Subject: Benchtop glue dispensing robot, four axes

We supply assembly equipment to small electronics and lamp factories. Our customers lay glue by hand round housings, and the beads vary. We want a four-axis benchtop robot that repeats a taught path, and expect to sell 300 a year.

The glue tip must cover 380 x 380 mm with 100 mm of height, at 500 mm/s across and 100 mm/s up and down. Many seams lie in corners, so the tip has to come in about 30 degrees off upright, with a few degrees of adjustment. It must do so from any side of the part, on seams up to 60 mm above the table. It should turn through 360 degrees each way, at up to 720 degrees a second. It should return to a taught point within 0.05 mm.

Parts and fixtures weigh up to 7 kg. Some customers will hang their own tools on the vertical axis, so that has to carry 5 kg.

The machine stands on a bench 700 mm deep, under a shelf at 830 mm. Including its controls it may be 720 mm wide. Nothing that moves may need more than 900 mm from front to back. Two people lift it into place, so keep it under 55 kg.

It works indoors, on 220 V single phase and no more than 500 W, with shop air at 5 to 7 bar. Glue comes from the customer's pressure pot at up to 6 bar, through a 6 mm hose. The glue inlet at the dispensing point must be G1/8, and standard Luer-lock tips must fit.

If power fails or someone presses the stop, motion must end, the head must not sink and the glue must shut off. If air fails, the glue must also shut off.

# The design

**1. What the brief asks of the axes**

The tip needs three straight moves and one turn. I allow 6.5 kg for table and saddle, so Y moves 13.5 kg with its 7 kg load. X carries about 9.5 kg of head plus 5 kg of tool, 14.5 kg. Z lifts about 10 kg with its tool, or 98 N. These masses size the motors and are to be weighed on the first machine.

**2. Move the table, not the gantry**

A fixed table with a travelling gantry would keep the depth small. It would move about 12 kg of gantry plus the 14.5 kg head: 110 N / 26.5 kg = 4.2 m/s². A moving table gets 110 / 13.5 = 8.1 m/s² from the same motor, and the gantry can be bolted down. The price is depth: the 420 mm table with 388 mm between buffers sweeps 808 mm, inside the 900 allowed.

The head runs in front of the columns, so 380 mm of travel fits a gantry 520 mm wide.

**3. A cast frame that two people can lift**

Base, uprights and beam are aluminium A356. In iron, the 7 mm deck alone (468 x 552 mm) would weigh 13 kg instead of 4.9, and take the 48 kg machine over 55. At 300 a year the castings are poured in sand. Pads, rail seats and joints are then milled. Each joint has one dowel in a reamed hole and one in a slot, so their spacing need not match exactly.

**4. Belts for X and Y**

A 10 mm lead screw would turn at 3000 rpm for 500 mm/s, where a stepper has little torque left. A 20-tooth, 3 mm pitch pulley moves 60 mm a turn, so the motor runs at 500 rpm. Its 1.1 N m on a 9.55 mm radius gives about 110 N. X then accelerates at 110 / 14.5 = 7.6 m/s².

Both axes share motor, pulley, idler, belt clamp and tensioner. Y has two size 15 rails, 96 mm apart. A 7 kg load at the table's side edge puts 69 N x (200 + 48) / 96 = 178 N on the nearer rail. X has one such rail in the beam's channel, with two blocks 58 mm apart.

Polyurethane buffers end each travel. At 350 N/mm, 14.5 kg at 0.5 m/s with 190 N still pushing stops in 3.8 mm.

**5. A screw and a brake for Z**

On the X belt drive, 98 N would need 0.94 N m just to hang still. A 10 mm lead ball screw needs 98 x 0.010 / 2π = 0.16 N m, from a motor giving 0.6. Its 1 N m power-off brake holds 628 N before losses. The screw turns at 600 rpm for 100 mm/s.

A 57 mm motor in line above the screw would reach 52.5 mm forward of the Z body's back. The moving plate passes at 50 mm. With a 25 mm coupling the motor would also top out near 833 mm. So it stands behind the body, above the beam, and drives through a 1:1 belt with 60 mm centres.

**6. Turning the tip without moving it**

The valve hangs from a cross rod and leans 25 to 35 degrees. The fitter slides the rod until the tip meets the flat of a pointer on the spindle's axis. R then changes the side of approach but not the point.

Two 6902 bearings sit 129 mm apart, centre to centre. A 2:1 belt gives 2.1 N m. With all 1.7 kg of spindle, clamp, rod and valve taken at 60 mm radius, reaching 720 degrees a second in 0.1 s needs 0.0061 x 126 = 0.77 N m.

One turn each way needs no rotary union. Three 4 mm tubes need 8.6 mm, so they twist inside the spindle's 10 mm bore. How many turns they last has to be tested.

**7. A valve that shuts by itself**

Air under a 20 mm piston lifts a 3 mm needle; a spring closes it. At 5 bar the air gives 154 N, on the ring round the needle, against 70 N of spring with the valve open. Shut, the spring still presses with 57 N, while 6 bar of glue on the needle pushes back with 4.2 N. A micrometer limits the lift to 2 mm. The hardened 420 needle beds into a 303 seat that can be changed.

**8. Making the pieces**

- Sand casting (base, uprights, beam): 1 to 1.5 degrees of draft, 3 mm fillets, stock on milled faces.
- Laser and bend (panels, covers, hood, controller case): one thickness per piece.
- Extrusion (Z body, Z cover, beam cover): constant section; the Z body's bed is milled for rail and screw bearings together.
- Milling from 6061 (table, carriages, plates, clamps, air body): most holes from one or two sides.
- Turning (spindle, sleeve, seat, piston, pins): diameters that must run true share a chucking or are finished from a collet. The needle is also hardened and ground.
- Bought: motors, drivers, supply, rails, ball screw, belts, bearings, drag chain, sensors, switches, air parts, micrometer and pendant.

**9. Cables and hoses**

Head leads climb the left upright; two air tubes come straight from the controller into the beam's back. Together they cross the beam and pass through the drag chain into the Z hood. Hanging loops take the tubes and the R leads on to the moving plate. The customer's glue hose ends at a union that does not turn with R, but nothing guides it up to there; a 4 mm tube continues to the G1/8 port. Torn off by the head, the hose would spray glue at 6 bar: it must go through the drag chain and a hanging loop, to be tried for bend.

The stop relay cuts the drivers, the brake current and the dispenser. Releasing the button restarts nothing. The button sits in the base's right side, over 30 mm outside the table's edge, on a seat milled to leave 6 mm of wall. On the front panel the table's edge would pass 16 mm beyond the button's centre, 38 mm above the button.

**10. Assembly and service**

1. Fit Y rails, belt drive and saddle into the base, then caps, cover and table.
2. Fit the front panel, and the stop button in the base's right wall. Build the X drive on the beam, dowel and bolt the uprights and beam, and close the base with the tray.
3. Hang the Z body. Run the slide to the top and only then tighten the ball nut, so that it finds the screw's axis.
4. Add the R unit, then the valve, and set the tip to the pointer.
5. Slide in the beam cover; fit controller and pendant.

The front panel draws off to reach the Y tensioner. The beam cover comes out through the right upright.

**11. Check against the brief**

- Travel 380 x 380 x 100 mm: met, with buffers beyond it.
- Speeds: motor speeds and forces suffice by calculation; to be tested.
- Loads of 7 and 5 kg: drive forces suffice; deflection to be tested.
- Lean: met, 25 to 35 degrees.
- Turn: drawn for 360 degrees each way; open until the tubes' life is known.
- Any side, up to 60 mm: partly missed. At 30 degrees or more R turns fully with the tip up to 69 mm above the table; at 25 degrees only to about 40. Over the last 35 mm at either end of X the valve must stay in front. Base and beam must be 70 mm wider, the uprights 25 mm taller and the R unit hung 25 mm lower: 65 mm at 25 degrees, in 713 mm of width and 781 mm of height. The mass has to be worked out again.
- Return within 0.05 mm: to be tested. By calculation 10 N of friction shifts a belt axis by 60 / (2π x 50) x 10 / 190 = 0.01 mm. The belt's stretch comes on top and has to be worked out.
- Base depth: met, 620 mm of 700; the controller and its fittings reach 80 mm further back, above the bench. Swept depth: met, 808 mm of 900.
- Height: met, 751 mm, or 756 mm with the Z plate at its upper stop, of 830. Width with controller and pendant: met, 643 mm of 720.
- Mass: met by estimate as drawn, 48 kg; open for the new frame and the added brakes.
- Power: met; the 350 W supply draws about 400 W at 88% efficiency, of 500 W allowed.
- G1/8: met, tapped in the fluid body. Luer lock: partly missed. Hubs that pass the tip nut's 6.9 mm hole fit, as the drawn 6.5 mm one does; tips with a wider grip need a collar with the Luer thread instead.
- Glue hose: missed. The union takes it, but nothing guides it up to there; its way through chain and loop has to be worked out.
- Stop, power and air failure: partly missed. The brake holds Z and the valve shuts; to be tested. X, Y and R have no brake and coast until friction or, on X and Y, a buffer stops them. At 10 N of friction X coasts 14.5 x 0.5² / (2 x 10) = 0.18 m, so all three need power-off brakes, and room for them.

Weak spots, all still open:

- No axis has an encoder, so lost steps show only at the next homing. Until then taught points can be off: the motors need encoders, or the robot must home between parts.
- The Z brake sits on the motor and holds the slide through the belt; if the belt breaks, the slide sinks. The brake must act on the screw itself; its room there has to be worked out.
- If Z runs onto its lower stop under full motor force, one M4 screw of the stop's block sees about 545 MPa. Both its screws are therefore class 12.9, with 970 MPa proof stress. The slide's impact has to be added to the sum, and a test has to show that they hold.
- The single X rail takes the head's overhang in roll: 142 N x 131 mm = 18.6 N m with all the weight on the spindle's axis, and more if a tool hangs further forward. The blocks' rating and the give at the tip have to be checked against it.
- Over the last 33 mm of forward travel the table's edge passes beyond the centres of start, pause and reset, 59 mm above them. Loading therefore happens further back, but a hand at pause can still be caught, as ISO 13854 asks 100 mm. The three buttons must move out from under the table.
- A spindle turned by hand past the rear with the drives off has to be unwound by eye. If that is missed, the tubes twist a turn too far, one with glue at 6 bar: R needs a turn counter that works without power.

The model that follows doesn't yet have the new frame with its lower R unit, the brakes on X, Y, R and the Z screw, the moved buttons, R's turn counter, the Luer collar or the guided glue hose. I hold back its release for the brakes, the buttons, the counter, the collar and the glue hose, and the casting patterns for the new frame.

design.py (build123d, millimetres) builds the pieces and their assembly, and ends with product, the parts list, where each made piece names the folder of its shop programs. Its other words: bodies: what moves as one, the first standing still; joins: how the copies of a body hold; joints: a tree, each at 0 in the pose drawn; stops: copies that meet at the end of a range; loops: pins that close a linkage; couples: gears, screws, belts and cables; followers: pushed along until they touch; springs: their two ends; cables: drawn only; order: each copy with the way it comes from, and how far; show: about six seconds of the product at work; carries: the load of its use; yearly: how many are made in a year; spec: the ratings, loads, sizes and flows of such a product; drives: what moves each axis; tools: tool points with their payload; unit: two parts of one bought reducer or screw. Part 1 of 4:

FILE: design.py
"""Four-axis benchtop glue dispensing robot: table Y, cross slide X, vertical slide Z, spindle R and a leaning needle valve."""
import math
from collections import defaultdict
from dataclasses import dataclass, replace
from itertools import accumulate

from build123d import *


X, Y, Z, ORIGIN = Vector(1, 0, 0), Vector(0, 1, 0), Vector(0, 0, 1), Vector(0, 0, 0)
ADD, CUT, COMMON = Mode.ADD, Mode.SUBTRACT, Mode.INTERSECT
HERE = Location()

# ---------------------------------------------------------------- screws and their holes
PITCH = {3: 0.5, 4: 0.7, 5: 0.8, 6: 1.0, 8: 1.25}
CLEARANCE = {3: 3.4, 4: 4.5, 5: 5.5, 6: 6.6, 8: 9.0}
COUNTERBORE = {3: 6.2, 4: 7.8, 5: 9.5, 6: 11.0, 8: 14.5}
CAP_HEAD = {3: 5.5, 4: 7.0, 5: 8.5, 6: 10.0, 8: 13.0}
HEX_KEY = {3: 2.5, 4: 3.0, 5: 4.0, 6: 5.0, 8: 6.0}
STANDARD = {"Cap": "ISO4762", "Button": "ISO7380", "Sunk": "ISO10642", "Set": "ISO4026"}
SUNK_HEAD = 2.24  # times the thread, ISO 10642
LEAD_IN, PRESS, LIGHT_PRESS, SLIP = 0.4, 0.02, 0.01, 0.01  # of seats; interference of bearings and dowels, and of miniature bearings; play of locating pins
DOWEL_FLOAT = 2  # the slot for the second dowel of a pair is so much longer than wide
DRAFT, POCKET_DRAFT, CAST_FILLET, CAST_STOCK = 1.0, 1.5, 3, 3


@dataclass(frozen=True)
class Fixing:
    """A pattern of like screws. points: the mouths of the threads; way: where the shanks point; grip: from there back to the heads."""
    kind: str
    d: int
    length: int
    grip: float
    way: Vector
    points: list

    @property
    def name(self):
        return f"{self.kind} screw M{self.d}x{self.length}"

    @property
    def heads(self):
        return [Vector(p) - self.way * self.grip for p in self.points]

    def moved(self, place):
        return replace(self, way=heading(place, self.way), points=[spot(place, p) for p in self.points])


def locating_pins(way, points):
    """Dowels 4 x 10, pressed in along way so that 4 stand out."""
    return Fixing("Dowel", 4, 10, 4, way, points)


def spot(place, point):
    return (place * Location(Vector(point))).position


def heading(place, way):
    return spot(place, way) - place.position


def aim(point, way, x=None):
    return Location(Plane(origin=point, z_dir=way, x_dir=x))


def between(source, target):
    """Takes the coordinates of one frame into those of another."""
    return target.inverse() * source


def both(half, middle=0):
    return (middle - half, middle + half)


def row(count, pitch, middle=0):
    return [middle + (k - (count - 1) / 2) * pitch for k in range(count)]


def grid(xs, ys, zs):
    xs, ys, zs = (v if isinstance(v, (list, tuple)) else [v] for v in (xs, ys, zs))
    return [(x, y, z) for x in xs for y in ys for z in zs]


def lean(height, angle=DRAFT):
    return height * math.tan(math.radians(angle))


# ---------------------------------------------------------------- guides, motors and belts, shared by all axes
RAIL_W, RAIL_H, RAIL_PITCH, RAIL_GRIP = 15, 12.5, 60, 7.2  # size 15 low profile guide
BLOCK_L, BLOCK_STEEL, BLOCK_W, BLOCK_HOLES, GUIDE_H, BLOCK_GAP = 40, 23, 34, 26, 24, 4.5
SHOULDER_H = 2
CARRIAGE_T, SUNK_GRIP = 8, 3.6
MOTOR_W, MOTOR_L, MOTOR_HOLES, MOTOR_PILOT, MOTOR_FLANGE = 57, 80, 47.14, 38.1, 5  # NEMA 23
BRAKE_MOTOR_L, BRAKE_L, MOTOR_PLUG = 56, 38, 15
SHAFT_D, SHAFT_L, FLAT = 8, 24, 0.5
MOUNT_T, PILOT_D, PILOT_DEPTH, PULLEY_WAY = 10, 38.2, 2, 27
BELT_PITCH, BELT_W, BELT_INSIDE, BELT_BACK = 3, 12, 0.38, 0.82  # HTD 3M, about its pitch line
PULLEY_TEETH, WHEEL_TEETH = 20, 40
PULLEY_R, WHEEL_R = (n * BELT_PITCH / math.tau for n in (PULLEY_TEETH, WHEEL_TEETH))
PULLEY_GAP, HUB_L, RIM_T, FACE_W, RIM_D = 6, 8, 1, 14, 25
BELT_OFF_MOTOR = PULLEY_GAP + HUB_L + RIM_T + FACE_W / 2
BELT_Z = BELT_OFF_MOTOR - MOUNT_T
GRIP_L, GRIP_BACK, GRIP_FACE, GRIP_COVER_T, GRIP_FOOT = 20, 6.5, BELT_INSIDE - PULLEY_R, 3, 1
IDLER_SEAT, IDLER_PIN_D, IDLER_SPIGOT, TENSION_TRAVEL = BELT_Z - 4, 10, 8, 5
SLIDE_X, SLIDE_W, SLIDE_T, JACK_X, JACK_T, JACK_Z = (-7, 40), 28, 8, (48, 58), 12, -15
SENSOR_L, SENSOR_W, SENSOR_H, SENSOR_FOOT = 28, 13, 16, 3
FLAG_L, FLAG_FOOT, FLAG_DROP = 28, 11, 15
BUFFER_H, BUFFER_D, BUFFER_STUD, POST_H = 10, 15, 6, 25  # 350 N/mm: a loaded axis at full speed stops within 4 mm, short of pulleys and rail ends
BEARINGS = {"695": (5, 7.6, 13, 4), "688": (8, 10.6, 16, 5), "608": (8, 12.5, 22, 7), "6902": (15, 19.2, 28, 7)}  # bore, inner ring, outside, width
THIN, SHEET, THICK = 1.0, 1.5, 2.0
PULLEY_HUB, WHEEL_HUB, PANEL_NUT_H, SENSOR_WAY, GROMMET_HOLE = 18, 25, 3, -22, 20
TIE_REACH, TIE_R, TIE_STRAP, LANES = 10, 5, (4.8, 0.8), both(2.1)

# about a motor's face, its shaft along +z
MOTOR_FIX = Fixing("Cap", 4, 12, MOTOR_FLANGE, Z, grid(both(MOTOR_HOLES / 2), both(MOTOR_HOLES / 2), 0))
MOTOR_BOLTS = Fixing("Cap", 4, 20, MOTOR_FLANGE + MOUNT_T, Z, grid(both(MOTOR_HOLES / 2), both(MOTOR_HOLES / 2), MOUNT_T))
# on a rail's seat, +x toward the motor
SLIDE_FIX = Fixing("Cap", 4, 16, SLIDE_T, Z, grid(22, both(8), -MOUNT_T))
JACK_FIX = Fixing("Cap", 4, 20, JACK_T, Z, grid(sum(JACK_X) / 2, both(8), -MOUNT_T))
JACK_SCREW = Fixing("Cap", 4, 25, 25 + SLIDE_X[1] - JACK_X[1], -X, [(JACK_X[1], 0, JACK_Z)])
IDLER_FIX = Fixing("Cap", 3, 6, 0.5, -Z, [(0, 0, IDLER_SEAT + 8)])
GRIP_FIX = Fixing("Cap", 4, 12, SUNK_GRIP, -Z, grid(both(5), 2.5, GUIDE_H))
GRIP_COVER_FIX = Fixing("Cap", 3, 10, GRIP_COVER_T + BELT_INSIDE + BELT_BACK, Y, grid(both(6), GRIP_FACE, both(8, BELT_Z)))
SENSOR_FIX = Fixing("Cap", 3, 8, SENSOR_FOOT, -Z, grid(both(10), 0, 0))
FLAG_FIX = Fixing("Button", 3, 6, THIN, Z, grid(both(4), -7, GUIDE_H))
BLOCK_FIX = Fixing("Cap", 4, 8, SUNK_GRIP, -Z, grid(0, both(BLOCK_HOLES / 2), GUIDE_H))
TIE_FIX = Fixing("Button", 3, 6, 1.5, -Z, [ORIGIN])


def rail_fix(length):
    return Fixing("Cap", 4, 14, RAIL_GRIP, -Z, grid(row((length - 40) // RAIL_PITCH + 1, RAIL_PITCH), 0, 0))


# ---------------------------------------------------------------- base, in the product's frame
BASE_W, BASE_D, BASE_FOOT, BASE_TOP, PARTING = 468, 620, 17, 150, 78
BASE_WALL, DECK_T, BASE_EDGE_R, RAW_FOOT = 8, 7, 8, BASE_FOOT - CAST_STOCK
DECK_FRONT, DECK_LIP, KNEE_Z, KNEE_R, NOSE_Z, CHIN_Y = -242, -247, 89, 12, 67, -272
SLOPE = math.atan2(BASE_TOP - KNEE_Z, DECK_FRONT + BASE_D / 2)
RIB_YS, RIB_H, BOSS_X, RIB_BOSS_X, NOTCH_W = (-130, 10, 130), 18, 205, 215, 380
FOOT_D, FOOT_H, FEET = 35, 15, grid(both(214), (-257, 290), BASE_FOOT)
FOOT_THREAD, FOOT_LUG_W = 15, 18  # the front feet's lugs are no taller than their thread
TROUGH_W, TROUGH_Y, TROUGH_Z, TROUGH_UNDER = 136, (-225, 293), 128, 119
HARNESS_HOLE, HARNESS_Y, HARNESS_Z = 25, 250, 96
PANEL_W, PANEL_INSET, PANEL_NOSE_Z, PANEL_TOP, PANEL_RETURN = 451, 1, 70, 141, 20
PANEL_LAP, SEAL_L, SEAL_W, SEAL_H = 6, 440, 5, 3  # the panel's top flange lies under the deck's lip and squeezes a foam strip
PANEL_Y, PANEL_CHIN = PANEL_INSET - BASE_D / 2, CHIN_Y + PANEL_INSET
PANEL_FACE = aim((0, PANEL_Y, KNEE_Z - 0.5), (0, -math.sin(SLOPE), math.cos(SLOPE)), X)
CONTROLS_UP = 34
BUTTONS = [PANEL_FACE * Pos(x, CONTROLS_UP, 0) for x in row(3, 46, 53)]
STOP_WALL, STOP_SEAT_D, STOP_Z = 6, 42, 104  # the stop button sits in the base's right wall, clear of the table, on a seat milled square to the draft
STOP = Pos(BASE_W / 2 - BASE_WALL + STOP_WALL - lean(STOP_Z - PARTING), -190, STOP_Z) * Rot(0, 90 - DRAFT, 0) * Rot(0, 0, 180)
BUTTON_D, BUTTON_HOLE, STOP_HOLE, BUTTON_STROKE, STOP_STROKE = 12, 19, 22, 1.5, 4
MAINS_SWITCH, MAINS_CUTOUT = aim((150, PANEL_CHIN, 42), -Y, X), (28, 22)
DATA_SOCKET, DSUB_CUTOUT = aim((80, PANEL_CHIN, 43), -Y, X), (19, 11)
DSUB_FIX = Fixing("Button", 3, 6, SHEET, -Z, grid(both(12.5), 0, -SHEET))  # DE-9
NOSE_FIX = Fixing("Button", 4, 10, SHEET, Z, grid(both(216), -292, PANEL_NOSE_Z + SHEET))

# electronics tray and rear panel
TRAY_W, TRAY_Y, TRAY_T = 456, (-266, 306), 3
TRAY_FIX = Fixing("Button", 4, 10, TRAY_T, Z, grid(both(221), RIB_YS, BASE_FOOT))
CHIN_FIX = Fixing("Button", 3, 8, TRAY_T, Z, grid(row(3, 160), PANEL_CHIN + 13, BASE_FOOT))
SUPPLY, SUPPLY_SIZE = Pos(140, 110, BASE_FOOT), (115, 215, 30)
SUPPLY_FIX = Fixing("Button", 4, 6, TRAY_T, Z, grid(both(25), both(75), 0))  # the supply allows its screws 3 mm
DRIVERS, DRIVER_SIZE = [Pos(-135, y, BASE_FOOT) for y in row(4, 60, 50)], (118, 34, 76)
DRIVER_FIX = Fixing("Stud", 4, 10, 3, -Z, grid(both(56), 0, 0))
RELAY, TERMINALS, FUSES = (Pos(x, y, BASE_FOOT) for x, y in ((40, 0), (20, 90), (55, 90)))
RELAY_SIZE, RELAY_STEP, RELAY_POLES = (45, 58, 57), 40, row(5, 8.5)
FLANGE_FIX = Fixing("Stud", 4, 10, 3, -Z, grid(0, both(35), 0))
LUG_T, LOCK_WASHER_T, PANEL_EARTH = 0.8, 0.5, aim((128, -292, PANEL_NOSE_Z + SHEET), Z, Y)
TRAY_EARTHS, BASE_EARTH = [aim((x, 252, BASE_FOOT), Z, -Y) for x in row(5, 22, 114)], aim((26, 180, TROUGH_UNDER), -Z, X)
EARTH_FIX = Fixing("Button", 4, 8, LUG_T + 2 * LOCK_WASHER_T, -Z, [ORIGIN])
BOARD_T, STANDOFF_H, STANDOFF_D = 1.6, 8, 4.2
MOTION_BOARD, MOTION_SIZE = Pos(-20, -150, BASE_FOOT - TRAY_T + STANDOFF_H), (160, 100)
MOTION_FIX = Fixing("Button", 3, 6, BOARD_T, -Z, grid(row(3, 75), both(45), 0))
MOTION_SOCKETS = {"X drive": (-58, 42), "Y drive": (-38, 42), "Z drive": (-18, 42), "R drive": (18, 42), "brake": (38, 42), "power": (58, 42),
                  "X home": (-58, -42), "Y home": (-38, -42), "Z home": (-18, -42), "R home": (16, -42), "buttons": (37, -42), "data": (59, -42),
                  "pendant": (-72, 20), "dispenser": (-72, -20), "stop": (72, 20), "outputs": (72, -15)}
REAR, REAR_H = aim((0, 306, BASE_FOOT), Y, -X), 101
REAR_FIX = Fixing("Stud", 4, 10, SHEET, -Z, grid((-170, -50, 50, 170), 294, BASE_FOOT))
REAR_TOP_FIX = Fixing("Button", 4, 10, SHEET, -Y, grid(both(174) + both(90), REAR.position.Y - SHEET, 111))
REAR_LUG_W, REAR_LUG_T, REAR_LUG_Z = 16, 10, 104
REAR_EARTH = REAR * aim((-135, 16, -SHEET), -Z, X)
FAN, FAN_W, FAN_T = REAR * Pos(-90, 55, 0), 60, 15
FAN_FIX = Fixing("Button", 4, 20, SHEET, -Z, grid(both(25), both(25), -SHEET))
INLET, INLET_CUTOUT = REAR * Pos(-158, 55, 0), (28, 32)
INLET_FIX = Fixing("Button", 3, 8, 3, -Z, grid(both(18), 0, 0))
REAR_SOCKETS = [REAR * Pos(x, 55, 0) for x in (80, 140)]

# ---------------------------------------------------------------- Y axis
TRAVEL, OVERTRAVEL, LONG_RAIL = 380, 4, 504  # X and Y home 1 mm outside their travel, and meet the buffers 3 mm further on
STROKE = TRAVEL + 2 * OVERTRAVEL
Y_MIDDLE, SADDLE_Y, Y_RAIL_X, Y_BLOCKS = 34, -9, 48, 32  # at mid stroke the table's centre is under the spindle
Y_RANGE = both(STROKE / 2, Y_MIDDLE - SADDLE_Y)
Y_RAILS = [aim((x, Y_MIDDLE, TROUGH_Z), Z, Y) for x in both(Y_RAIL_X)]
Y_MOTOR, Y_IDLER, Y_SENSOR = (aim((x, y, TROUGH_Z), Z, Y) for x, y in ((0, 266), (0, -190), (-21, 215)))
Y_MOTOR_FACE = Y_MOTOR * Pos(0, 0, -MOUNT_T) * Rot(0, 0, 90)
SADDLE, SADDLE_L, SADDLE_LEG, SADDLE_TAIL = Pos(0, SADDLE_Y, TROUGH_Z), 114, (80, 93), 104
SADDLE_BLOCKS = [aim(p, Z, Y) for p in grid(both(Y_RAIL_X), both(Y_BLOCKS), 0)]
SADDLE_GRIP, SADDLE_FLAG = aim((0, 4, 0), Z, Y), aim((Y_SENSOR.position.X, -24, 0), Z, Y)
TABLE_W, TABLE_D, TABLE_T, TABLE = 400, 420, 12, Pos(0, 39, 178)
FIXTURE_HOLES = grid(row(13, 30), row(13, 32), TABLE_T)  # M4
TABLE_POCKET, TABLE_RIM, TABLE_POCKET_DEPTH = 100, 10, 5
SADDLE_H = TABLE.position.Z - TROUGH_Z
TABLE_FIX = Fixing("Cap", 6, 16, 5.5, -Z, grid(both(86), row(3, 60, 36), SADDLE_H))
TABLE_PINS = locating_pins(-Z, grid(both(86), 0, SADDLE_H))
Y_COVER_W, Y_CROWN_W, Y_COVER_H, Y_EAVES_H, Y_SKIRT_H = 158, 94, 24, 17.5, 11
Y_INSIDE = STROKE + SADDLE_L + 2 * BUFFER_H
Y_CAP_T, Y_LEDGE_L, Y_LEDGE_T = 12, 14, 5
Y_COVER = Pos(0, Y_MIDDLE, BASE_TOP)
Y_CAPS = [Y_COVER * Rot(0, 0, a) * Pos(0, -Y_INSIDE / 2, 0) for a in (0, 180)]
Y_CAP_FIX = Fixing("Cap", 4, 25, 17, -Z, grid(both(36), -Y_CAP_T / 2, 0))
TOOLING_HOLES = [spot(cap, p) for cap in Y_CAPS for p in grid(both(54), -Y_CAP_T / 2, 0)]  # the casting is bolted down by these for milling
Y_COVER_FIX = Fixing("Button", 3, 6, THIN, -Z, grid(both(30), 8, Y_COVER_H - THIN))
Y_BUFFER = aim((0, 0, BUFFER_D / 2 + 0.5), Y)

# ---------------------------------------------------------------- gantry, about the middle of the beam's face
GANTRY = Pos(0, 190, 532)
GANTRY_W, GANTRY_D, CLEAR_W, SIDE_T = 520, 120, 464, 6
BEAM_L, BEAM_H, BEAM_WALL, BEAM_D = GANTRY_W - 2 * SIDE_T, 127, 6, GANTRY_D - THIN
CHANNEL_H, CHANNEL_D, CHANNEL_BEVEL = 70, 23, 6.5
BEAM_END_T, BEAM_END_D, WEB_BACK = 12, 84, CHANNEL_D + MOUNT_T - 1
COLUMN_T, RIB_DROP = (BEAM_L - CLEAR_W) / 2, 3
UPRIGHTS = {side: Pos(side * CLEAR_W / 2, GANTRY.position.Y, BASE_FOOT) for side in (1, -1)}
FOOT_BLOCK_H, BEAM_UP = BASE_TOP - BASE_FOOT, GANTRY.position.Z - BASE_FOOT
COLUMN_H = BEAM_UP - BEAM_H / 2
DOWEL_D, DOWEL_L = 5, 12
UPRIGHT_SEAT, REBATE_R = (-1, GANTRY_D + 1), 11
FOOT_FIX = {s: Fixing("Cap", 8, 30, 18, X * -s, grid(0, (15, 103), (33, 108))) for s in (1, -1)}
FOOT_DOWELS, FOOT_SLOT_DEPTH = grid(0, (15, 103), 70), DOWEL_L / 2 + 1
COLUMN_FIX = {s: Fixing("Button", 3, 6, THIN, -Y, grid(12 * s, GANTRY_D - THIN, row(3, 130, (FOOT_BLOCK_H + COLUMN_H) / 2))) for s in (1, -1)}
BEAM_FIX = {s: Fixing("Sunk", 6, 16, SIDE_T, X * -s, grid(s * BEAM_L / 2, 16, both(50)) + grid(s * BEAM_L / 2, 72, both(42))) for s in (1, -1)}
BEAM_DOWELS = {s: grid(s * BEAM_L / 2, 50, both(25)) for s in (1, -1)}
BEAM_BACK_FIX = Fixing("Button", 3, 6, THIN, -Y, grid(row(4, 140), BEAM_D, both((BEAM_H - BEAM_WALL) / 2)))
GROMMET = aim((-205, GANTRY_D, -25), Y, X)
X_COVER_H, X_COVER_Y, PROFILE_T = 71, (-16, -10), 2
X_COVER_RIB, EAR_Y, EAR_H, COVER_WAY = 22, -19.5, 82, (76, 7)  # the cover draws out to the right, through the upright's ear
X_COVER_FIX = {1: Fixing("Button", 3, 8, THICK, -X, grid(GANTRY_W / 2, sum(X_COVER_Y) / 2, both(X_COVER_RIB))),
               -1: Fixing("Sunk", 3, 12, SIDE_T, X, grid(-BEAM_L / 2, sum(X_COVER_Y) / 2, both(X_COVER_RIB)))}
END_PLATE_FIX = replace(X_COVER_FIX[1], points=grid(GANTRY_W / 2, -4, both(30)))
HEAD_X, HEAD_Y, X_RAIL_Z, X_BELT_Z = 38, -18, -16, 19
X_RANGE = both(STROKE / 2, -HEAD_X)
X_RAIL, X_MOTOR, X_IDLER, X_SENSOR = (aim((x, CHANNEL_D, z), -Y, X) for x, z in ((0, X_RAIL_Z), (212, X_BELT_Z), (-232, X_BELT_Z), (237, 33)))
X_MOTOR_FACE = X_MOTOR * Pos(0, 0, -MOUNT_T) * Rot(0, 0, -90)
SENSOR_RELIEF = ((X_SENSOR.position.X - 22, BEAM_L / 2 + 20), (0, X_SENSOR.position.Z + 7), 7)  # x, z, radius
HARNESS_NOTCH = ((-BEAM_L / 2 - 25, 2 - CLEAR_W / 2), (-BEAM_H / 2 - 25, 0), 9)
X_SENSOR_WAY = (168, CHANNEL_D, -2)
X_CARRIAGE_L, X_ARM = BEAM_L - STROKE - 2 * BUFFER_H, (37, 51)
X_BUFFERS = {s: aim((s * BEAM_L / 2, CHANNEL_D - GUIDE_H - CARRIAGE_T / 2, 9), X * -s) for s in (1, -1)}

# ---------------------------------------------------------------- head, about the back of the Z body at the beam's middle height
HEAD = GANTRY * Pos(HEAD_X, HEAD_Y, 0)
X_SEAT = CHANNEL_D - HEAD_Y
X_BLOCKS = [aim((x, X_SEAT, X_RAIL_Z), -Y, X) for x in both(29)]
X_GRIP, X_FLAG = aim((-10, X_SEAT, X_BELT_Z), -Y, X), aim((32, X_SEAT, X_SENSOR.position.Z), -Y, X)
Z_W, Z_ENDS, Z_CAP_T, Z_FLOOR, Z_WALL, Z_SIDE, Z_BEVEL = 100, (-99, 219), 12, 8, 5, 31, (10, 8)
Z_BODY = (Z_ENDS[0] + Z_CAP_T, Z_ENDS[1] - Z_CAP_T)
Z_COVER_W, Z_CROWN_W, Z_CROWN_T, Z_COVER_Y, Z_EAVES_Y = 80, 50, 3, -48, -43
Z_RANGE, Z_TURN = (-76, 28), -8  # 100 of travel and 2 to each buffer; the height up to which the valve swings under the Z unit
Z_CAPS = [Pos(0, 0, Z_BODY[1]), Pos(0, 0, Z_BODY[0]) * Rot(0, 180, 0)]
Z_CAP_FIX = [Fixing("Cap", 4, 16, 7.5, -Z, grid(row(3, pitch), -Z_FLOOR / 2, 0)) for pitch in (37, 18)]
SWING_R = 92  # the micrometer passes round the bottom cap's rear corners
Z_COVER_FIX = Fixing("Sunk", 3, 8, Z_CROWN_T, Y, grid(both(15), Z_COVER_Y + Z_CROWN_T, 5))
Z_RAIL_L, Z_RAIL_X, Z_SHOULDER_W, Z_CARRIAGE_L, Z_CARRIAGE_Z = 230, -26, 3, 118, 115
Z_BED = (Z_RAIL_X - RAIL_W / 2, Z_W / 2 - Z_BEVEL[0])  # rail, thrust block and screw support stand on one milled face
Z_CARRIAGE = both(Z_CARRIAGE_L / 2, Z_CARRIAGE_Z)
Z_DECK = (-Z_FLOOR - GUIDE_H - CARRIAGE_T, -Z_FLOOR - GUIDE_H)
Z_RAIL = aim((Z_RAIL_X, -Z_FLOOR, Z_CARRIAGE_Z + sum(Z_RANGE) / 2), -Y, Z)
Z_BLOCKS = [aim((Z_RAIL_X, -Z_FLOOR, z), -Y, Z) for z in both(32, Z_CARRIAGE_Z)]
Z_SENSOR, Z_FLAG = aim((0, -Z_FLOOR, 142), -Y, Z), aim((0, -Z_FLOOR, 102), -Y, Z)  # Z homes at the top of its travel
Z_SENSOR_WAY, Z_BUFFER = (-6, 0, 166), aim((-20, sum(Z_DECK) / 2, 0), -Z)
SCREW_X, SCREW_Y, SCREW_D, SCREW_LEAD, SCREW_SHOULDER = 19, -24, 12, 10, 160
SCREW_END_D, THIN_NUT_H = 6, 4  # the M8 x 1 locknuts pass over the pulley's journal
SCREW_COLLAR_D, SUPPORT_FLOAT = 10, 1  # the lower bearing is pressed against a collar of the screw, and floats in its 16 H7 seat
Z_BODY_FIX = Fixing("Cap", 5, 12, 2.8, Y, grid((-13, 33), 0, sum(X_ARM) / 2) + grid((Z_RAIL_X, 33), 0, -sum(X_ARM) / 2))  # a key passes rail and ball screw
Z_DOWELS, Z_DOWEL_D = grid(10, 0, both(sum(X_ARM) / 2)), 6
NUT_D, NUT_L, NUT_FLANGE, NUT_HOUSING_W = 24, 30, (40, 30, 10), 42
NUT_BORE = NUT_D + 0.5  # the ball nut finds its place on the screw: its flange is tightened last, with the slide at the top
NUT_FIX = Fixing("Cap", 4, 20, NUT_FLANGE[2], Z, grid(both(16), 0, 0))
BALL_NUT, THRUST = Pos(SCREW_X, SCREW_Y, Z_CARRIAGE[0]), Pos(SCREW_X, SCREW_Y, SCREW_SHOULDER)
SUPPORT = Pos(SCREW_X, SCREW_Y, Z_CARRIAGE[0] + Z_RANGE[0] - BUFFER_H - POST_H)
THRUST_W, THRUST_H, THRUST_FLOOR, SUPPORT_T, SCREW_UP = 38, 14, 3, 12, -Z_FLOOR - SCREW_Y
THRUST_FIX = Fixing("Cap", 4, 16, Z_FLOOR, -Y, grid(both(14.5), SCREW_UP, 2))
RETAINER_FIX = Fixing("Button", 3, 8, THICK, -Z, grid(both(15), -4, THRUST_H))
SUPPORT_FIX = Fixing("Cap", 4, 25, 18, Y, grid(both(14), SCREW_UP, -SUPPORT_T / 2))
THRUST_PINS, SUPPORT_PINS = locating_pins(Y, grid(both(14.5), SCREW_UP, 9.5)), locating_pins(Y, grid((-26, 5), SCREW_UP, -SUPPORT_T / 2))
SUPPORT_BUFFER = (-27, sum(Z_DECK) / 2 - SCREW_Y, 0)
Z_BELT_L, Z_BELT_WAY, Z_MOTOR_Z = 180, 26, 176
Z_CENTRES = (Z_BELT_L - PULLEY_TEETH * BELT_PITCH) / 2
Z_MOTOR = Pos(SCREW_X, SCREW_Y + Z_CENTRES, Z_MOTOR_Z) * Rot(0, 0, 180)
Z_MOUNT_FIX = Fixing("Cap", 4, 12, SUNK_GRIP, Y, grid((-13, 2, 35), 0, Z_MOTOR_Z + 6))
HOOD_D, HOOD_FOOT = 128, 93
HOOD_FIX = {s: Fixing("Button", 3, 6, THIN, X * -s, grid(s * (Z_W / 2 - THIN), (36, 112), Z_MOTOR_Z + MOUNT_T / 2)) for s in (1, -1)}
TUBE_GUIDE, TUBE_GUIDE_SIZE, TUBE_D = Pos(-Z_W / 2, 18, 142), (12, 24, 30), 4
TUBE_GUIDE_FIX = Fixing("Button", 3, 6, THIN, -X, grid(0, 0, (7, 23)))
TUBE_WAYS = grid(-4, both(7), 0)
HOOD_WAYS = {s: aim((s * Z_W / 2, 18, 198), X * s, Y) for s in (1, -1)}
Z_PLATE_W, Z_PLATE_Z, Z_PLATE_Y, WING_X = 112, (-59, 196), (-58, -50), 43
Z_PLATE_FIX = Fixing("Cap", 4, 12, SUNK_GRIP, Y, grid(both(49.5), Z_PLATE_Y[1], row(6, 20, Z_CARRIAGE_Z)))
Z_PLATE_PINS = locating_pins(Y, grid(both(49.5), Z_PLATE_Y[1], Z_CARRIAGE_Z))
# On each side two lines hang in a rolling loop, from a tie on the Z body to a tie on the Z plate, and turn forward in a pocket of the plate
BODY_TIES = {s: aim((s * Z_W / 2, -22, 60), X * s, Y) for s in (1, -1)}
PLATE_TIES = {s: aim((s * WING_X, Z_PLATE_Y[1], -12), Y, X * s) for s in (1, -1)}
LEAD_POCKET, LEAD_POCKET_DEPTH, LOOP_Z = ((18, 53), (8, 36), 6.5), 5.5, -54

# drag chain, about its fixed pivot
CHAIN_PITCH, CHAIN_H, CHAIN_W, CHAIN_LINKS, CHAIN_RISE, CHAIN_BEND, CHAIN_LIMIT = 33, 25, 50, 14, 68, 58, 62
CHAIN_PLATE, CHAIN_SKIN, CHAIN_PIN, CHAIN_PLAY, CHAIN_TAIL, CHAIN_FLOOR = 2, 0.6, 8, 0.1, 65, 5
CHAIN = GANTRY * Pos(94, 77, BEAM_H / 2 + CHAIN_H / 2)
CHAIN_RUN = -96
CHAIN_ENDS = [CHAIN, CHAIN * Pos(CHAIN_RUN, 0, CHAIN_RISE) * Rot(180, 0, 0)]
CHAIN_FIX = Fixing("Cap", 4, 8, 1.5, -Z, grid(56, both(11), -CHAIN_H / 2))
CHAIN_WAY = ((20, 48), both(18))
HANGER_H = HEAD.position.Z + Z_MOTOR_Z - CHAIN_ENDS[1].position.Z - CHAIN_H / 2
HANGER_FIX = replace(CHAIN_FIX, length=40, grip=HANGER_H + MOUNT_T, way=Z)

# ---------------------------------------------------------------- R unit, about the spindle's axis at the housing's underside
ROTARY = HEAD * Pos(0, -90, -60)
R_W, R_PLATE_Y, R_PLATE_H = 84, (24, 32), 177
HOUSING_FRONT, HOUSING_H, LIP_T, LIP_W, LIP_TOP = -37, 54, 6, 32, 72
R_MOTOR_Z, R_BELT_L = 103, 210
R_SPAN = R_BELT_L - (PULLEY_TEETH + WHEEL_TEETH) * BELT_PITCH / 2
R_CENTRES = round((R_SPAN + math.sqrt(R_SPAN ** 2 - 8 * (WHEEL_R - PULLEY_R) ** 2)) / 4, 1)
R_MOTOR = aim((0, -R_CENTRES, R_MOTOR_Z), -Z, X)
R_COVER_W, R_COVER_FRONT, R_COVER_R = 82, -94, 7
R_PLATE_FIX = Fixing("Cap", 4, 10, SUNK_GRIP, Y, grid(both(35), R_PLATE_Y[1], (64, 124, 154)))
HOUSING_FIX = Fixing("Cap", 5, 12, 2.8, -Y, grid(both(30), R_PLATE_Y[0], (10, 42)))
HOUSING_PINS, R_PLATE_PINS = locating_pins(-Y, grid(both(30), R_PLATE_Y[0], 26)), locating_pins(Y, grid(0, R_PLATE_Y[1], (26, 139)))
R_MOUNT_FIX = Fixing("Cap", 5, 12, 2.8, -Y, grid(row(3, 26), R_PLATE_Y[0], R_MOTOR_Z - MOUNT_T / 2))
R_COVER_FIX = {s: Fixing("Button", 3, 6, THIN, X * -s, grid(s * (R_COVER_W / 2 - THIN), (-78, -42), R_MOTOR_Z - MOUNT_T / 2)) for s in (1, -1)}
R_SIDE_FIX = {s: fixing.moved(Pos(0, 56, 0)) for s, fixing in R_COVER_FIX.items()}
R_COVER_SEAM, R_COVER_FOOT = -32, HOUSING_H + 0.3
R_LEAD_WAYS, R_LEAD_RISERS, LEAD_WAY_D = grid(both(32), R_PLATE_Y[0], 82), grid(both(25), -16, R_MOTOR_Z), 14  # tubes left, leads right
UNION, UNION_D, UNION_L = aim((0, R_PLATE_Y[0], 160), -Y, X), 11, 32  # takes the glue hose
UNION_FIX = Fixing("Cap", 3, 8, SUNK_GRIP, Z, grid(both(9.5), 0, 0))
SLEEVE_D, SLEEVE_BORE, SLEEVE_Z, SLEEVE_FLANGE = 35, 24, (-78, 58), 47
SLEEVE_FIX = Fixing("Cap", 3, 10, SLEEVE_Z[1] - HOUSING_H, -Z, grid(both(14.5), both(14.5), HOUSING_H))
SPINDLE_D, SPINDLE_Z, JOURNAL_D, SPACER_D, VANE_Z, VANE_R = 20, (-130, 93), 15, 19, 64, 22
SPINDLE_BORE, TUBE_EXIT, TUBE_EXIT_Z = 10, (16, 9.5), -88  # two air tubes and the glue tube twist in the hollow spindle
LOCKNUT_H, PRELOAD = 5, 0.03  # the spacer is so much short, and with the nut at 5 N m it just takes up the bearings' end play
LOCKNUT_Z, LOCKNUT_RECESS = SPINDLE_Z[1] - LOCKNUT_H, (27, 1)  # the nut clamps pulley, vane and inner rings, and turns under a recess of the motor plate
SPINDLE_THREAD, SPINDLE_FLATS = (LOCKNUT_Z - 2, SPINDLE_Z[1]), (VANE_Z - 1, SPINDLE_Z[1])  # M15 x 1
R_SENSOR, R_OFF_HOME = aim((0, HOUSING_FRONT + LIP_T, VANE_Z + 1), Y, X), 90
CLAMP_W, CLAMP_Y, SLIT, ROD_Y = 35, (-22, 62), 3, 40
CLAMP = ROTARY * Pos(0, 0, SPINDLE_Z[0] + CLAMP_W / 2)
PINCH_FIX = [Fixing("Cap", 4, 25, 14, -X, grid(-SLIT / 2, CLAMP_Y[0] + 6, both(9))), Fixing("Cap", 4, 25, 14, Z, grid(both(9), CLAMP_Y[1] - 6, SLIT / 2))]
ROD_D, ROD_X, TONGUE_T, TONGUE_L = 20, (-67, 73), 10, 42
POINTER_D, POINTER_L, POINTER_FULL = 6, 66, 16
PLUG_D, PLUG_L, PLUG_PLAY = 11, 26, 0.02  # the pointer's end slides in the spindle
POINTER_FIX = Fixing("Set", 4, 12, 0, -X, [(CLAMP_W / 2, 0, 5 - CLAMP_W / 2)])  # through the spindle's wall, so it keys the clamp too
CLAMP_RELIEF, CLAMP_RELIEF_Z = ((-CLAMP_W, -9.5), (12.5, 39), 3.2), -0.5  # x, y, radius: room for the tilt plate with the tip on the axis at any lean

# ---------------------------------------------------------------- valve, about the underside of its fluid body
TILT, TILT_RANGE, PIVOT_X, PIVOT_UP, LOCK_R = 30, 5, -60, 58, 16
PIVOT = CLAMP * Pos(PIVOT_X, 0, 0)
VALVE = PIVOT * Rot(0, -TILT, 0) * Pos(0, 0, -PIVOT_UP)
TILT_FIX = Fixing("Cap", 5, 20, TONGUE_T, -Y, grid((0, LOCK_R), ROD_Y - TONGUE_T / 2, 0))
TILT_HOLE = 5.2
VALVE_W, VALVE_BEVEL, FLUID_TOP, AIR_TOP, CAP_TOP = 33, 1.5, 43, 123, 131
TILT_PLATE_X, TILT_PLATE_Z = (-VALVE_W / 2, 24), (20, 101)
WINDOW_W, WINDOW_Z = 20, (48, 65)
VALVE_FIX = Fixing("Cap", 4, 40, VALVE_W, Y, grid(both(12), VALVE_W / 2, 70))
VALVE_PINS = locating_pins(Y, [(-11, VALVE_W / 2, 96), (5, VALVE_W / 2, 70)])
FLUID_SPIGOT = (13, 3)  # centres the seat under the needle
VALVE_CAP_FIX = Fixing("Cap", 3, 10, 4.5, -Z, [(-12, -12, AIR_TOP), (12, 12, AIR_TOP)])
FLUID_FIX = Fixing("Cap", 3, 30, 23, Z, [(-12.5, 11, FLUID_TOP), (12.5, -11, FLUID_TOP)])
SEAT_FIX = Fixing("Cap", 3, 8, 3.5, Z, grid(0, both(10.8), 0))
AIR_PORTS = [(-8, -VALVE_W / 2, 80), (8, -VALVE_W / 2, 115)]  # opening, closing
ELBOWS = [aim(port, -Y, X) for port in AIR_PORTS]
GLUE_PORT, PIPE_D, PIPE_PITCH = (0, -VALVE_W / 2, 22), 9.73, 0.907  # G1/8
PORT_MOUTH = 10  # G1/8 port to ISO 1179-1: the fitting seals on the flat face round it
GLUE_FITTING, FITTING_THREAD, FITTING_L = aim(GLUE_PORT, -Y, X), 5.5, 14
BORE_D, MOUTH_D, BORE_FLOOR, SPIGOT_Z, NEEDLE_D, LIFT = 20, 21, 78, 119, 3, 2
PISTON_Z, PISTON_STEM, STEM_D, NEEDLE_TOP = (90, 100), 110, 8.4, 96
CORD, GLAND_W, GLAND_DEPTH, FACE_GLAND = 1.5, 2, 1.25, 1.15  # O-rings
BUSH_D, BUSH_L, PACKING_D, PACKING_Z, GLAND_HEAD = 8, 6, 7, (29, 34), (50, 55)
SPRING_D, SPRING_WIRE, SPRING_FREE, SPRING_COILS = 12, 1.4, 28, 5  # 57 N shut and 70 N open: it seats the needle with no air
CHAMBER_D, SEAT_SPIGOT, SEAT_FLANGE, SEAT_BODY, ORIFICE, SEAT_CONE = 5.2, (8.2, 3), (13, 2), 10, 1.5, 2.4
MICROMETER_STEM, GLAND_HEAD_D, TOMMY_HOLE, TOMMY_HOLES = 6, 12, 2, 8
SEAT_PLATE_D, SEAT_PLATE_T = 30, 7
SEAT_NIP = 0.2  # the plate stands off the fluid body, so that its screws clamp the seat's flange
TIP_THREAD, TIP_PITCH = (-15, -8), 0.75  # M10 x 0.75 on the seat's body
LUER_Z, LUER_D, LUER_TAPER, LUER_LUGS, LUER_HUB = -23, 4, 0.06, 7.8, 6.5  # male Luer cone and the tip's Luer-lock hub, ISO 80369-7
TIP_NUT_Z, TIP_NUT_D, TIP_NUT_HOLE, TIP_RIM, HUB_END, TIP_END = (-25, -10), 12, 6.9, (-18, -17), -31, -49

# ---------------------------------------------------------------- dispense controller, about the foot of its front
CASE_W, CASE_D, CASE_H, CASE_R = 82, 176, 210, 6
CASE = Pos(-GANTRY_W / 2 - THICK - CASE_W / 2, 192, 248)
LAMP, VACUUM, OUTLET, REGULATOR, GAUGE = (aim((x, 0, z), -Y, X) for x, z in ((0, 195), (-20, 129), (20, 129), (0, 100), (0, 41)))
CASE_ROCKERS, ROCKER_CUTOUT = [aim((6, 0, z), -Y, X) for z in (170, 152)], (28, 11)
LAMP_HOLE, VACUUM_HOLE, BULKHEAD_HOLE, REGULATOR_HOLE, GAUGE_HOLE = 6, 12, 12, 30, 40
CASE_PORTS = [aim((0, CASE_D, z), Y, X) for z in (65, 125, 150)]  # air in, opening air, closing air
CASE_GLAND = aim((0, CASE_D, 185), Y, X)
CASE_FIX = Fixing("Button", 3, 6, THIN, -Y, grid(10 - CASE_W / 2, CASE_D - THIN, row(3, 65, 120)))
SOLENOID = aim((CASE_W / 2 - THIN, 115, 95), -X, Z)
SOLENOID_FIX = Fixing("Button", 3, 6, THIN, Z, grid(both(15), 0, 0))
TIMER_BOARD, TIMER_SIZE = aim((CASE_W / 2 - STANDOFF_H, 85, 178), -X, -Y), (70, 44)
TIMER_FIX = Fixing("Button", 3, 6, BOARD_T, -Z, grid(both(30), both(17), 0))
TIMER_SOCKETS = {"robot": (-29, 0), "switches": (29, 0), "solenoid": (-15, -16)}
TRIMMER, TRIMMER_WAY = (0, 15), 7  # sets the shot time through a hole in the cover
CRADLE_H, CRADLE_PLAY, CRADLE_NOTCH = 39, 0.5, 29
CRADLE_FIX = Fixing("Sunk", 3, 8, THICK, X, grid(CASE_W / 2 + THICK, row(4, 26, 58), 31))

# ---------------------------------------------------------------- pendant, about the top of its holder's shelf
HOLDER = Pos(GANTRY_W / 2, 250, 510)
HOLDER_W, HOLDER_OUT, HOLDER_LIP, HOLDER_DROP = 112, 36, 14, 25
PENDANT_T, PENDANT_Z, PENDANT_HEAD, PENDANT_GRIP = 30, (-116, 88), 100, 70
HOLDER_FIX = Fixing("Button", 4, 8, THICK, -X, grid(0, both(43), -18))


# ================================================================ features
def level(z):
    return Plane.XY.offset(z)


def front(y):
    """Sketched in x and z; its normal is -y."""
    return Plane.XZ.offset(-y)


def flank(x):
    """Sketched in y and z."""
    return Plane.YZ.offset(x)


def outline(corners, plane=Plane.XY):
    """A sketch through corners (u, v) or (u, v, radius)."""
    if sum(a[0] * b[1] - b[0] * a[1] for a, b in zip(corners, [*corners[1:], corners[0]])) < 0:
        corners = corners[::-1]
    with BuildSketch(plane) as sketch:
        Polygon(*[c[:2] for c in corners], align=None)
        for u, v, radius in (c for c in corners if len(c) == 3 and c[2]):
            fillet(sketch.vertices().sort_by_distance((u, v, 0))[0], radius)
    return sketch.sketch


def mirrored(half):
    return [*half, *((-c[0], *c[1:]) for c in reversed(half))]


def pad(us, vs, radius=0, plane=Plane.XY):
    return outline([(us[0], vs[0], radius), (us[1], vs[0], radius), (us[1], vs[1], radius), (us[0], vs[1], radius)], plane)


def drafted(sketch, way, depth, angle=POCKET_DRAFT, mode=ADD):
    """An extrusion that narrows along way."""
    prism = Solid.extrude(sketch.face(), way * depth)
    walls = prism.faces().filter_by(lambda face: abs(face.normal_at().dot(way)) < 0.1)
    add(prism.draft(walls, Plane(sketch.face().center(), z_dir=way), angle), mode=mode)


def folded(path, t, plane, radius=None):
    """The section of bent sheet: path is one face, and the metal lies to its left. radius, or a corner's third size, is the inner one."""
    points = [Vector(*p[:2]) for p in path]
    ways = [(b - a).normalized() for a, b in zip(points, points[1:])]
    near, far = [], []
    for corner, point, before, after in zip(path, points, [ways[0], *ways], [*ways, ways[-1]]):
        turn, inner = before.cross(after).Z, corner[2] if len(corner) == 3 else radius or t
        across = point + Z.cross(before + after) * (t / (1 + before.dot(after)))
        radii = (0, 0) if abs(turn) < 1e-9 else (inner + t, inner) if turn > 0 else (inner, inner + t)
        near.append((point.X, point.Y, radii[0]))
        far.append((across.X, across.Y, radii[1]))
    return outline(near + far[::-1], plane)


def turned(profile, mode=ADD):
    """Revolves (radius, z) corners about z."""
    revolve(outline(profile, Plane.XZ), Axis.Z, mode=mode)


def block(xs, ys, zs, mode=ADD, at=(HERE,)):
    with Locations(*[place * Pos(sum(xs) / 2, sum(ys) / 2, sum(zs) / 2) for place in at]):
        Box(*(abs(b - a) for a, b in (xs, ys, zs)), mode=mode)


def rounds(d, points, way, length, mode=ADD):
    with Locations(*[aim(p, way) for p in points]):
        Cylinder(d / 2, length, align=(Align.CENTER, Align.CENTER, Align.MIN), mode=mode)


def disc(d, z0, z1, mode=ADD):
    rounds(d, [(0, 0, z0)], Z, z1 - z0, mode)


def hexagon(flats, z0, z1, mode=ADD):
    with BuildSketch(level(z0)) as sketch:
        RegularPolygon(flats / 2, 6, major_radius=False)
    extrude(sketch.sketch, z1 - z0, mode=mode)


def slots(travel, d, places, depth):
    """Slots along each place's x, cut along its z."""
    with BuildSketch(*[Plane(p) for p in places]) as sketch:
        SlotCenterToCenter(travel, d)
    extrude(sketch.sketch, depth, mode=CUT)


def drill(d, points, way, depth):
    rounds(d, points, way, depth, CUT)


def panel_holes(d, places, t):
    drill(d + 0.2, [p.position for p in places], heading(places[0], -Z), t)


def countersink(mouth, d, points, way):
    with Locations(*[aim(p, way) for p in points]):
        Cone(mouth / 2, d / 2 - 0.1, (mouth - d) / 2 + 0.1, align=(Align.CENTER, Align.CENTER, Align.MIN), mode=CUT)


def seat(d, points, way, depth):
    """A fitting bore with its lead-in."""
    drill(d, points, way, depth)
    countersink(d + 2 * LEAD_IN, d, points, way)


def hole_and_slot(d, points, way, depth, slot_depth=None):
    """Seats for two dowels: a reamed hole, and a slot of the same width that points at it and leaves their distance free."""
    hole, slot = (Vector(p) for p in points)
    place = aim(slot, way, slot - hole)
    seat(d, [hole], way, depth)
    slots(DOWEL_FLOAT, d, [place], slot_depth or depth)
    with BuildSketch(Plane(place)) as mouth:
        SlotCenterToCenter(DOWEL_FLOAT, d + 2 * LEAD_IN)
    extrude(mouth.sketch, 2 * LEAD_IN, taper=45, mode=CUT)


def tap_drill(d, pitch):
    return round(d - pitch + 0.001, 1)


def blind_thread(d, points, way, depth, pitch=None):
    pitch = pitch or PITCH[d]
    drill(d, points, way, depth)
    drill(tap_drill(d, pitch), points, way, depth + 2 * pitch)


def tap(fixing, through=None):
    if through:
        drill(fixing.d, fixing.points, fixing.way, through)
    else:
        blind_thread(fixing.d, fixing.points, fixing.way, fixing.length - fixing.grip + 2 * PITCH[fixing.d])


def clear(fixing, sunk=0):
    """Clearance holes through the grip, with counterbores or countersinks for the heads."""
    drill(CLEARANCE[fixing.d], fixing.points, -fixing.way, fixing.grip)
    if fixing.kind == "Sunk":
        countersink(SUNK_HEAD * fixing.d, CLEARANCE[fixing.d], fixing.heads, fixing.way)
    elif sunk:
        drill(COUNTERBORE[fixing.d], fixing.heads, -fixing.way, sunk)


def press_holes(pins, through=None):
    seat(pins.d - PRESS, pins.points, pins.way, through or pins.length - pins.grip + 1)


def slip_holes(pins, through=None):
    seat(pins.d + SLIP, pins.points, -pins.way, through or pins.grip + 1)


def slip_hole_and_slot(pins):
    """For two locating pins that stand far apart."""
    hole_and_slot(pins.d + SLIP, pins.points, -pins.way, pins.grip + 1)


def buffer_thread(place):
    blind_thread(4, [place.position], heading(place, -Z), BUFFER_STUD + 1.5)


def flutes(count, radius, d, z0, z1):
    drill(d, [(radius * math.cos(math.tau * k / count), radius * math.sin(math.tau * k / count), z0) for k in range(count)], Z, z1 - z0)


def drive_pads(motor, idler, stock=0):
    """Raised seats behind a casting's web, for the motor and the belt tensioner."""
    for place, xs, half in ((motor, both(MOTOR_W / 2), MOTOR_W / 2), (idler, (SLIDE_X[0] - 2, JACK_X[1] + 2), SLIDE_W / 2 + 2)):
        drafted(pad(xs, both(half), 5, Plane(place * Pos(0, 0, 2 - MOUNT_T))), heading(place, -Z), 2 + stock)

def drive_holes(rails, motor, idler, sensor):
    """All that a belt axis needs in the web that carries it."""
    out, face = heading(motor, Z), motor * Pos(0, 0, -MOUNT_T)
    for rail in rails:
        tap(rail_fix(LONG_RAIL).moved(rail), through=MOUNT_T)
    drill(PULLEY_WAY, [face.position], out, MOUNT_T)
    seat(PILOT_D, [face.position], out, PILOT_DEPTH)
    slots(TENSION_TRAVEL, IDLER_PIN_D + 0.3, [idler * Pos(0, 0, -MOUNT_T)], MOUNT_T)
    for fixing in (SLIDE_FIX, JACK_FIX):
        tap(fixing.moved(idler), through=MOUNT_T)
    tap(SENSOR_FIX.moved(sensor))


def carriage_holes(blocks, flag, grip=None):
    for fixing in [BLOCK_FIX.moved(b) for b in blocks] + ([GRIP_FIX.moved(grip)] if grip else []):
        clear(fixing, sunk=CARRIAGE_T - SUNK_GRIP)
    tap(FLAG_FIX.moved(flag), through=CARRIAGE_T)


def motor_slots(motor):
    """The motor slides along its y to tension a closed belt."""
    slots(3, MOTOR_PILOT + 0.3, [motor * Rot(0, 0, 90)], MOUNT_T)
    slots(3, CLEARANCE[4], [motor * Pos(p) * Rot(0, 0, 90) for p in MOTOR_FIX.points], MOUNT_T)


def dsub_holes(places):
    block(both(DSUB_CUTOUT[0] / 2), both(DSUB_CUTOUT[1] / 2), (-SHEET, 0), CUT, places)
    for place in places:
        drill(3.2, DSUB_FIX.moved(place).points, heading(place, Z), SHEET)


# ================================================================ base
def base_room():
    """The hollow under the deck, round the bosses, the ribs and the trough."""
    wall, rear, top = BASE_W / 2 - BASE_WALL + lean(PARTING - RAW_FOOT), BASE_D / 2 - 7, BASE_TOP - DECK_T
    side = [(wall, -BASE_D / 2 - 20)]
    for y, x, half in [*((y, RIB_BOSS_X, 6) for y in RIB_YS), (GANTRY.position.Y + 15, BOSS_X + 6, 9)]:
        side += [(wall, y - half, 6), (x, y - half, 4), (x, y + half, 4), (wall, y + half, 6)]
    side += [(wall, rear - 23, 6), (BOSS_X, rear - 23, 6), (BOSS_X, rear, 6)]
    with BuildPart() as room:
        drafted(outline(mirrored(side), level(RAW_FOOT)), Z, top - RAW_FOOT, DRAFT)
        fillet(room.faces().sort_by(Axis.Z)[-1].edges().filter_by(lambda e: e.center().Y > -BASE_D / 2), CAST_FILLET)
        for y in RIB_YS:
            rib = mirrored([(2.5, top - RIB_H, 2), (3, top + 0.2, CAST_FILLET), (8, top + 0.2), (8, top + 1)])
            extrude(outline([(y + c[0], *c[1:]) for c in rib], flank(0)), wall, both=True, mode=CUT)
        half = TROUGH_W / 2 + DECK_T
        keel = mirrored([(half - 0.6, TROUGH_UNDER, 5), (half, top + 0.2, CAST_FILLET), (half + 6, top + 0.2), (half + 6, top + 1)])
        nose = Plane(origin=(0, DECK_LIP + PANEL_LAP + 1, top), x_dir=X, z_dir=-Y).rotated((POCKET_DRAFT, 0, 0))
        extrude(outline([(c[0], c[1] - top, *c[2:]) for c in keel], nose), BASE_D, dir=Y, mode=CUT)
    return room.part


def base_skin():
    """The base's outer shape, with its draft from the parting."""
    half, nose, above, below = BASE_W / 2, -BASE_D / 2, lean(BASE_TOP - PARTING), lean(PARTING - RAW_FOOT)
    side = [(CHIN_Y + 1, RAW_FOOT), (-nose - below, RAW_FOOT), (-nose, PARTING), (-nose - above, BASE_TOP, 1.5), (DECK_FRONT, BASE_TOP, 6),
            (nose + 0.2, KNEE_Z, KNEE_R), (nose, PARTING), (nose + 0.2, NOSE_Z, 3), (CHIN_Y, NOSE_Z, CAST_FILLET)]
    with BuildPart() as skin:
        extrude(outline(mirrored([(half - below, RAW_FOOT), (half, PARTING), (half - above, BASE_TOP, BASE_EDGE_R)]), front(0)), BASE_D, both=True)
        extrude(outline(side, flank(0)), BASE_W, both=True, mode=COMMON)
    return skin.part


def base_casting(stock=0):
    """The base as poured; stock is what the mill takes off its pads."""
    half, nose, above = BASE_W / 2, -BASE_D / 2, lean(BASE_TOP - PARTING)
    skin, room = base_skin(), base_room()
    with BuildPart() as part:
        add(skin)
        add(room, mode=CUT)
        inside = half - BASE_WALL
        extrude(outline(mirrored([(inside - 0.2, PARTING - 10), (inside + above + 0.1, BASE_TOP + 1)]), front(DECK_LIP)), 80, dir=-Y, mode=CUT)
        notch = mirrored([(NOTCH_W / 2 + 2, RAW_FOOT), (NOTCH_W / 2, TROUGH_UNDER, 4)])
        extrude(outline(notch, front(-nose - 12)), 14, dir=Y, mode=CUT)
        for x, face, _ in REAR_TOP_FIX.points:  # lugs for the rear panel
            drafted(pad(both(REAR_LUG_W / 2, x), (face - REAR_LUG_T, face + 3), 3, level(BASE_TOP - 1)), -Z, BASE_TOP - 1 - REAR_LUG_Z, DRAFT)
            block(both(REAR_LUG_W, x), (face, -nose), (RAW_FOOT, TROUGH_UNDER), CUT)
        for s in (1, -1):  # lugs for the front feet and the panel
            plan = pad((s * BOSS_X, s * (half - 2)), both(FOOT_LUG_W / 2, FEET[0][1]), 4, level(BASE_FOOT + FOOT_THREAD))
            drafted(plan, -Z, FOOT_THREAD + CAST_STOCK, DRAFT)
            root = Vector(s * inside, FEET[0][1], BASE_FOOT + FOOT_THREAD / 2)
            fillet(sorted(part.edges(), key=lambda edge: (edge.center() - root).length)[:3], CAST_FILLET)
            plan = pad((s * (BOSS_X + 3), s * (half - 3)), both(9, NOSE_FIX.points[0][1]), 4, level(PARTING))
            drafted(plan, -Z, PARTING - PANEL_NOSE_Z - SHEET, DRAFT)
            drafted(plan, Z, 5, DRAFT)
        drive_pads(Y_MOTOR, Y_IDLER, stock)
    return part.part


def make_base():
    casting = base_casting()
    with BuildPart() as part:
        add(casting)
        block(both(BASE_W), both(BASE_D), (0, BASE_FOOT), CUT)
        extrude(pad(both(TROUGH_W / 2), TROUGH_Y, 6.5, level(BASE_TOP)), TROUGH_Z + SHOULDER_H - BASE_TOP, mode=CUT)
        extrude(pad(both(Y_RAIL_X + RAIL_W / 2), TROUGH_Y, 6.5, level(TROUGH_Z)), SHOULDER_H, mode=CUT)
        drive_holes(Y_RAILS, Y_MOTOR, Y_IDLER, Y_SENSOR)
        tap(MOTOR_FIX.moved(Y_MOTOR_FACE), through=MOUNT_T)
        drill(6.6, [spot(Y_SENSOR, X * SENSOR_WAY)], -Z, MOUNT_T)
        for side, upright in UPRIGHTS.items():
            block((0, side * COLUMN_T), UPRIGHT_SEAT, (0, FOOT_BLOCK_H), CUT, [upright])
            tap(FOOT_FIX[side].moved(upright))
            seat(DOWEL_D - PRESS, [spot(upright, p) for p in FOOT_DOWELS], X * -side, DOWEL_L / 2 + 2)
        drill(HARNESS_HOLE, [(-BASE_W / 2, HARNESS_Y, HARNESS_Z)], X, BASE_WALL + 2)
        drill(STOP_SEAT_D, [STOP.position], heading(STOP, Z), BASE_WALL)
        panel_holes(STOP_HOLE, [STOP], BASE_WALL)
        for cap in Y_CAPS:
            tap(Y_CAP_FIX.moved(cap))
        tap(REAR_TOP_FIX, through=REAR_LUG_T)
        drill(CLEARANCE[6], TOOLING_HOLES, -Z, BASE_TOP - TROUGH_UNDER)
        blind_thread(8, FEET, Z, FOOT_THREAD)
        tap(TRAY_FIX)
        tap(NOSE_FIX, through=12)
        tap(EARTH_FIX.moved(BASE_EARTH), through=TROUGH_Z - TROUGH_UNDER)
    return part.part


def make_front_panel():
    knee = PANEL_FACE.position
    path = [(DECK_LIP + PANEL_LAP, PANEL_TOP), (knee.Y + (PANEL_TOP - knee.Z) / math.tan(SLOPE), PANEL_TOP), (knee.Y, knee.Z, KNEE_R),
            (PANEL_Y, PANEL_NOSE_Z), (PANEL_CHIN, PANEL_NOSE_Z), (PANEL_CHIN, BASE_FOOT), (PANEL_CHIN + PANEL_RETURN, BASE_FOOT)]
    with BuildPart() as part:
        extrude(folded(path, SHEET, flank(0)), PANEL_W / 2, both=True)
        for s in (1, -1):
            block((s * 195, s * PANEL_W), (PANEL_Y, 0), (0, BASE_FOOT + 2 * SHEET), CUT)
            block((s * SEAL_L / 2, s * PANEL_W), (DECK_LIP - 0.5, 0), (KNEE_Z, BASE_TOP), CUT)
        panel_holes(BUTTON_HOLE, BUTTONS, SHEET)
        block(both(MAINS_CUTOUT[0] / 2), both(MAINS_CUTOUT[1] / 2), (-SHEET, 0), CUT, [MAINS_SWITCH])
        dsub_holes([DATA_SOCKET])
        clear(NOSE_FIX)
        drill(EARTH_FIX.d, [PANEL_EARTH.position], -Z, SHEET)
        drill(STANDOFF_D, CHIN_FIX.points, Z, SHEET)
    return part.part


TRAY_STUDS = [*(DRIVER_FIX.moved(d) for d in DRIVERS), *(FLANGE_FIX.moved(place) for place in (RELAY, TERMINALS, FUSES)), REAR_FIX]


def make_tray():
    half, corner = TRAY_W / 2, FEET[-1][0] - FOOT_D / 2 - 2
    ahead, behind = FEET[0][1] + FOOT_D / 2 + 2, FEET[1][1] - FOOT_D / 2 - 2
    side = [(corner, TRAY_Y[0], 3), (corner, ahead, 8), (half, ahead, 3), (half, behind, 3), (corner, behind, 8), (corner, TRAY_Y[1], 3)]
    with BuildPart() as part:
        extrude(outline(mirrored(side), level(BASE_FOOT)), -TRAY_T)
        for fixing in (TRAY_FIX, SUPPLY_FIX.moved(SUPPLY)):
            clear(fixing)
        slots(10, CLEARANCE[CHIN_FIX.d], [aim(p - Y * 5, Z, Y) for p in CHIN_FIX.heads], TRAY_T)  # the front panel draws off, and bares the Y tensioner
        for fixing in (*TRAY_STUDS, *(EARTH_FIX.moved(place) for place in TRAY_EARTHS)):
            drill(fixing.d, fixing.points, fixing.way, TRAY_T)
        drill(STANDOFF_D, MOTION_FIX.moved(MOTION_BOARD).points, -Z, STANDOFF_H)
        slots(60, 4, [Pos(p) for p in grid(both(155), row(8, 12, -160), BASE_FOOT - TRAY_T)], TRAY_T)  # cooling air in
    return part.part


def make_rear_panel():
    y = REAR.position.Y
    with BuildPart() as part:
        extrude(folded([(y - 20, BASE_FOOT), (y, BASE_FOOT), (y, BASE_FOOT + REAR_H)], SHEET, flank(0)), NOTCH_W / 2 - 1, both=True)
        fillet(part.edges().filter_by(Axis.Y).group_by(Axis.Z)[-1], 4)
        clear(REAR_TOP_FIX)
        clear(REAR_FIX)
        clear(FAN_FIX.moved(FAN))
        slots(34, 4, [FAN * Pos(0, v, -SHEET) for v in row(8, 6.5)], SHEET)
        block(both(INLET_CUTOUT[0] / 2), both(INLET_CUTOUT[1] / 2), (-SHEET, 0), CUT, [INLET])  # IEC 60320 C14 with fuse drawer
        drill(CLEARANCE[INLET_FIX.d], INLET_FIX.moved(INLET).points, -Y, SHEET)
        drill(EARTH_FIX.d, [REAR_EARTH.position], Y, SHEET)
        dsub_holes(REAR_SOCKETS)
    return part.part


def bare_board(size, fixing):
    with BuildPart() as part:
        block(both(size[0] / 2), both(size[1] / 2), (0, BOARD_T))
        drill(3.2, fixing.points, Z, BOARD_T)
    return part.part


def make_motion_board():
    return bare_board(MOTION_SIZE, MOTION_FIX)


# ================================================================ belt axes
def make_belt_block():
    with BuildPart() as part:
        block(both(GRIP_L / 2), (GRIP_FACE, GRIP_BACK), (GRIP_FOOT, GUIDE_H))
        slots(BELT_W - 1, 2.1, [aim((x, GRIP_FACE, BELT_Z), Y, Z) for x in row(6, BELT_PITCH)], 1.3)  # HTD 3M teeth
        tap(GRIP_COVER_FIX)
        tap(GRIP_FIX)
    return part.part
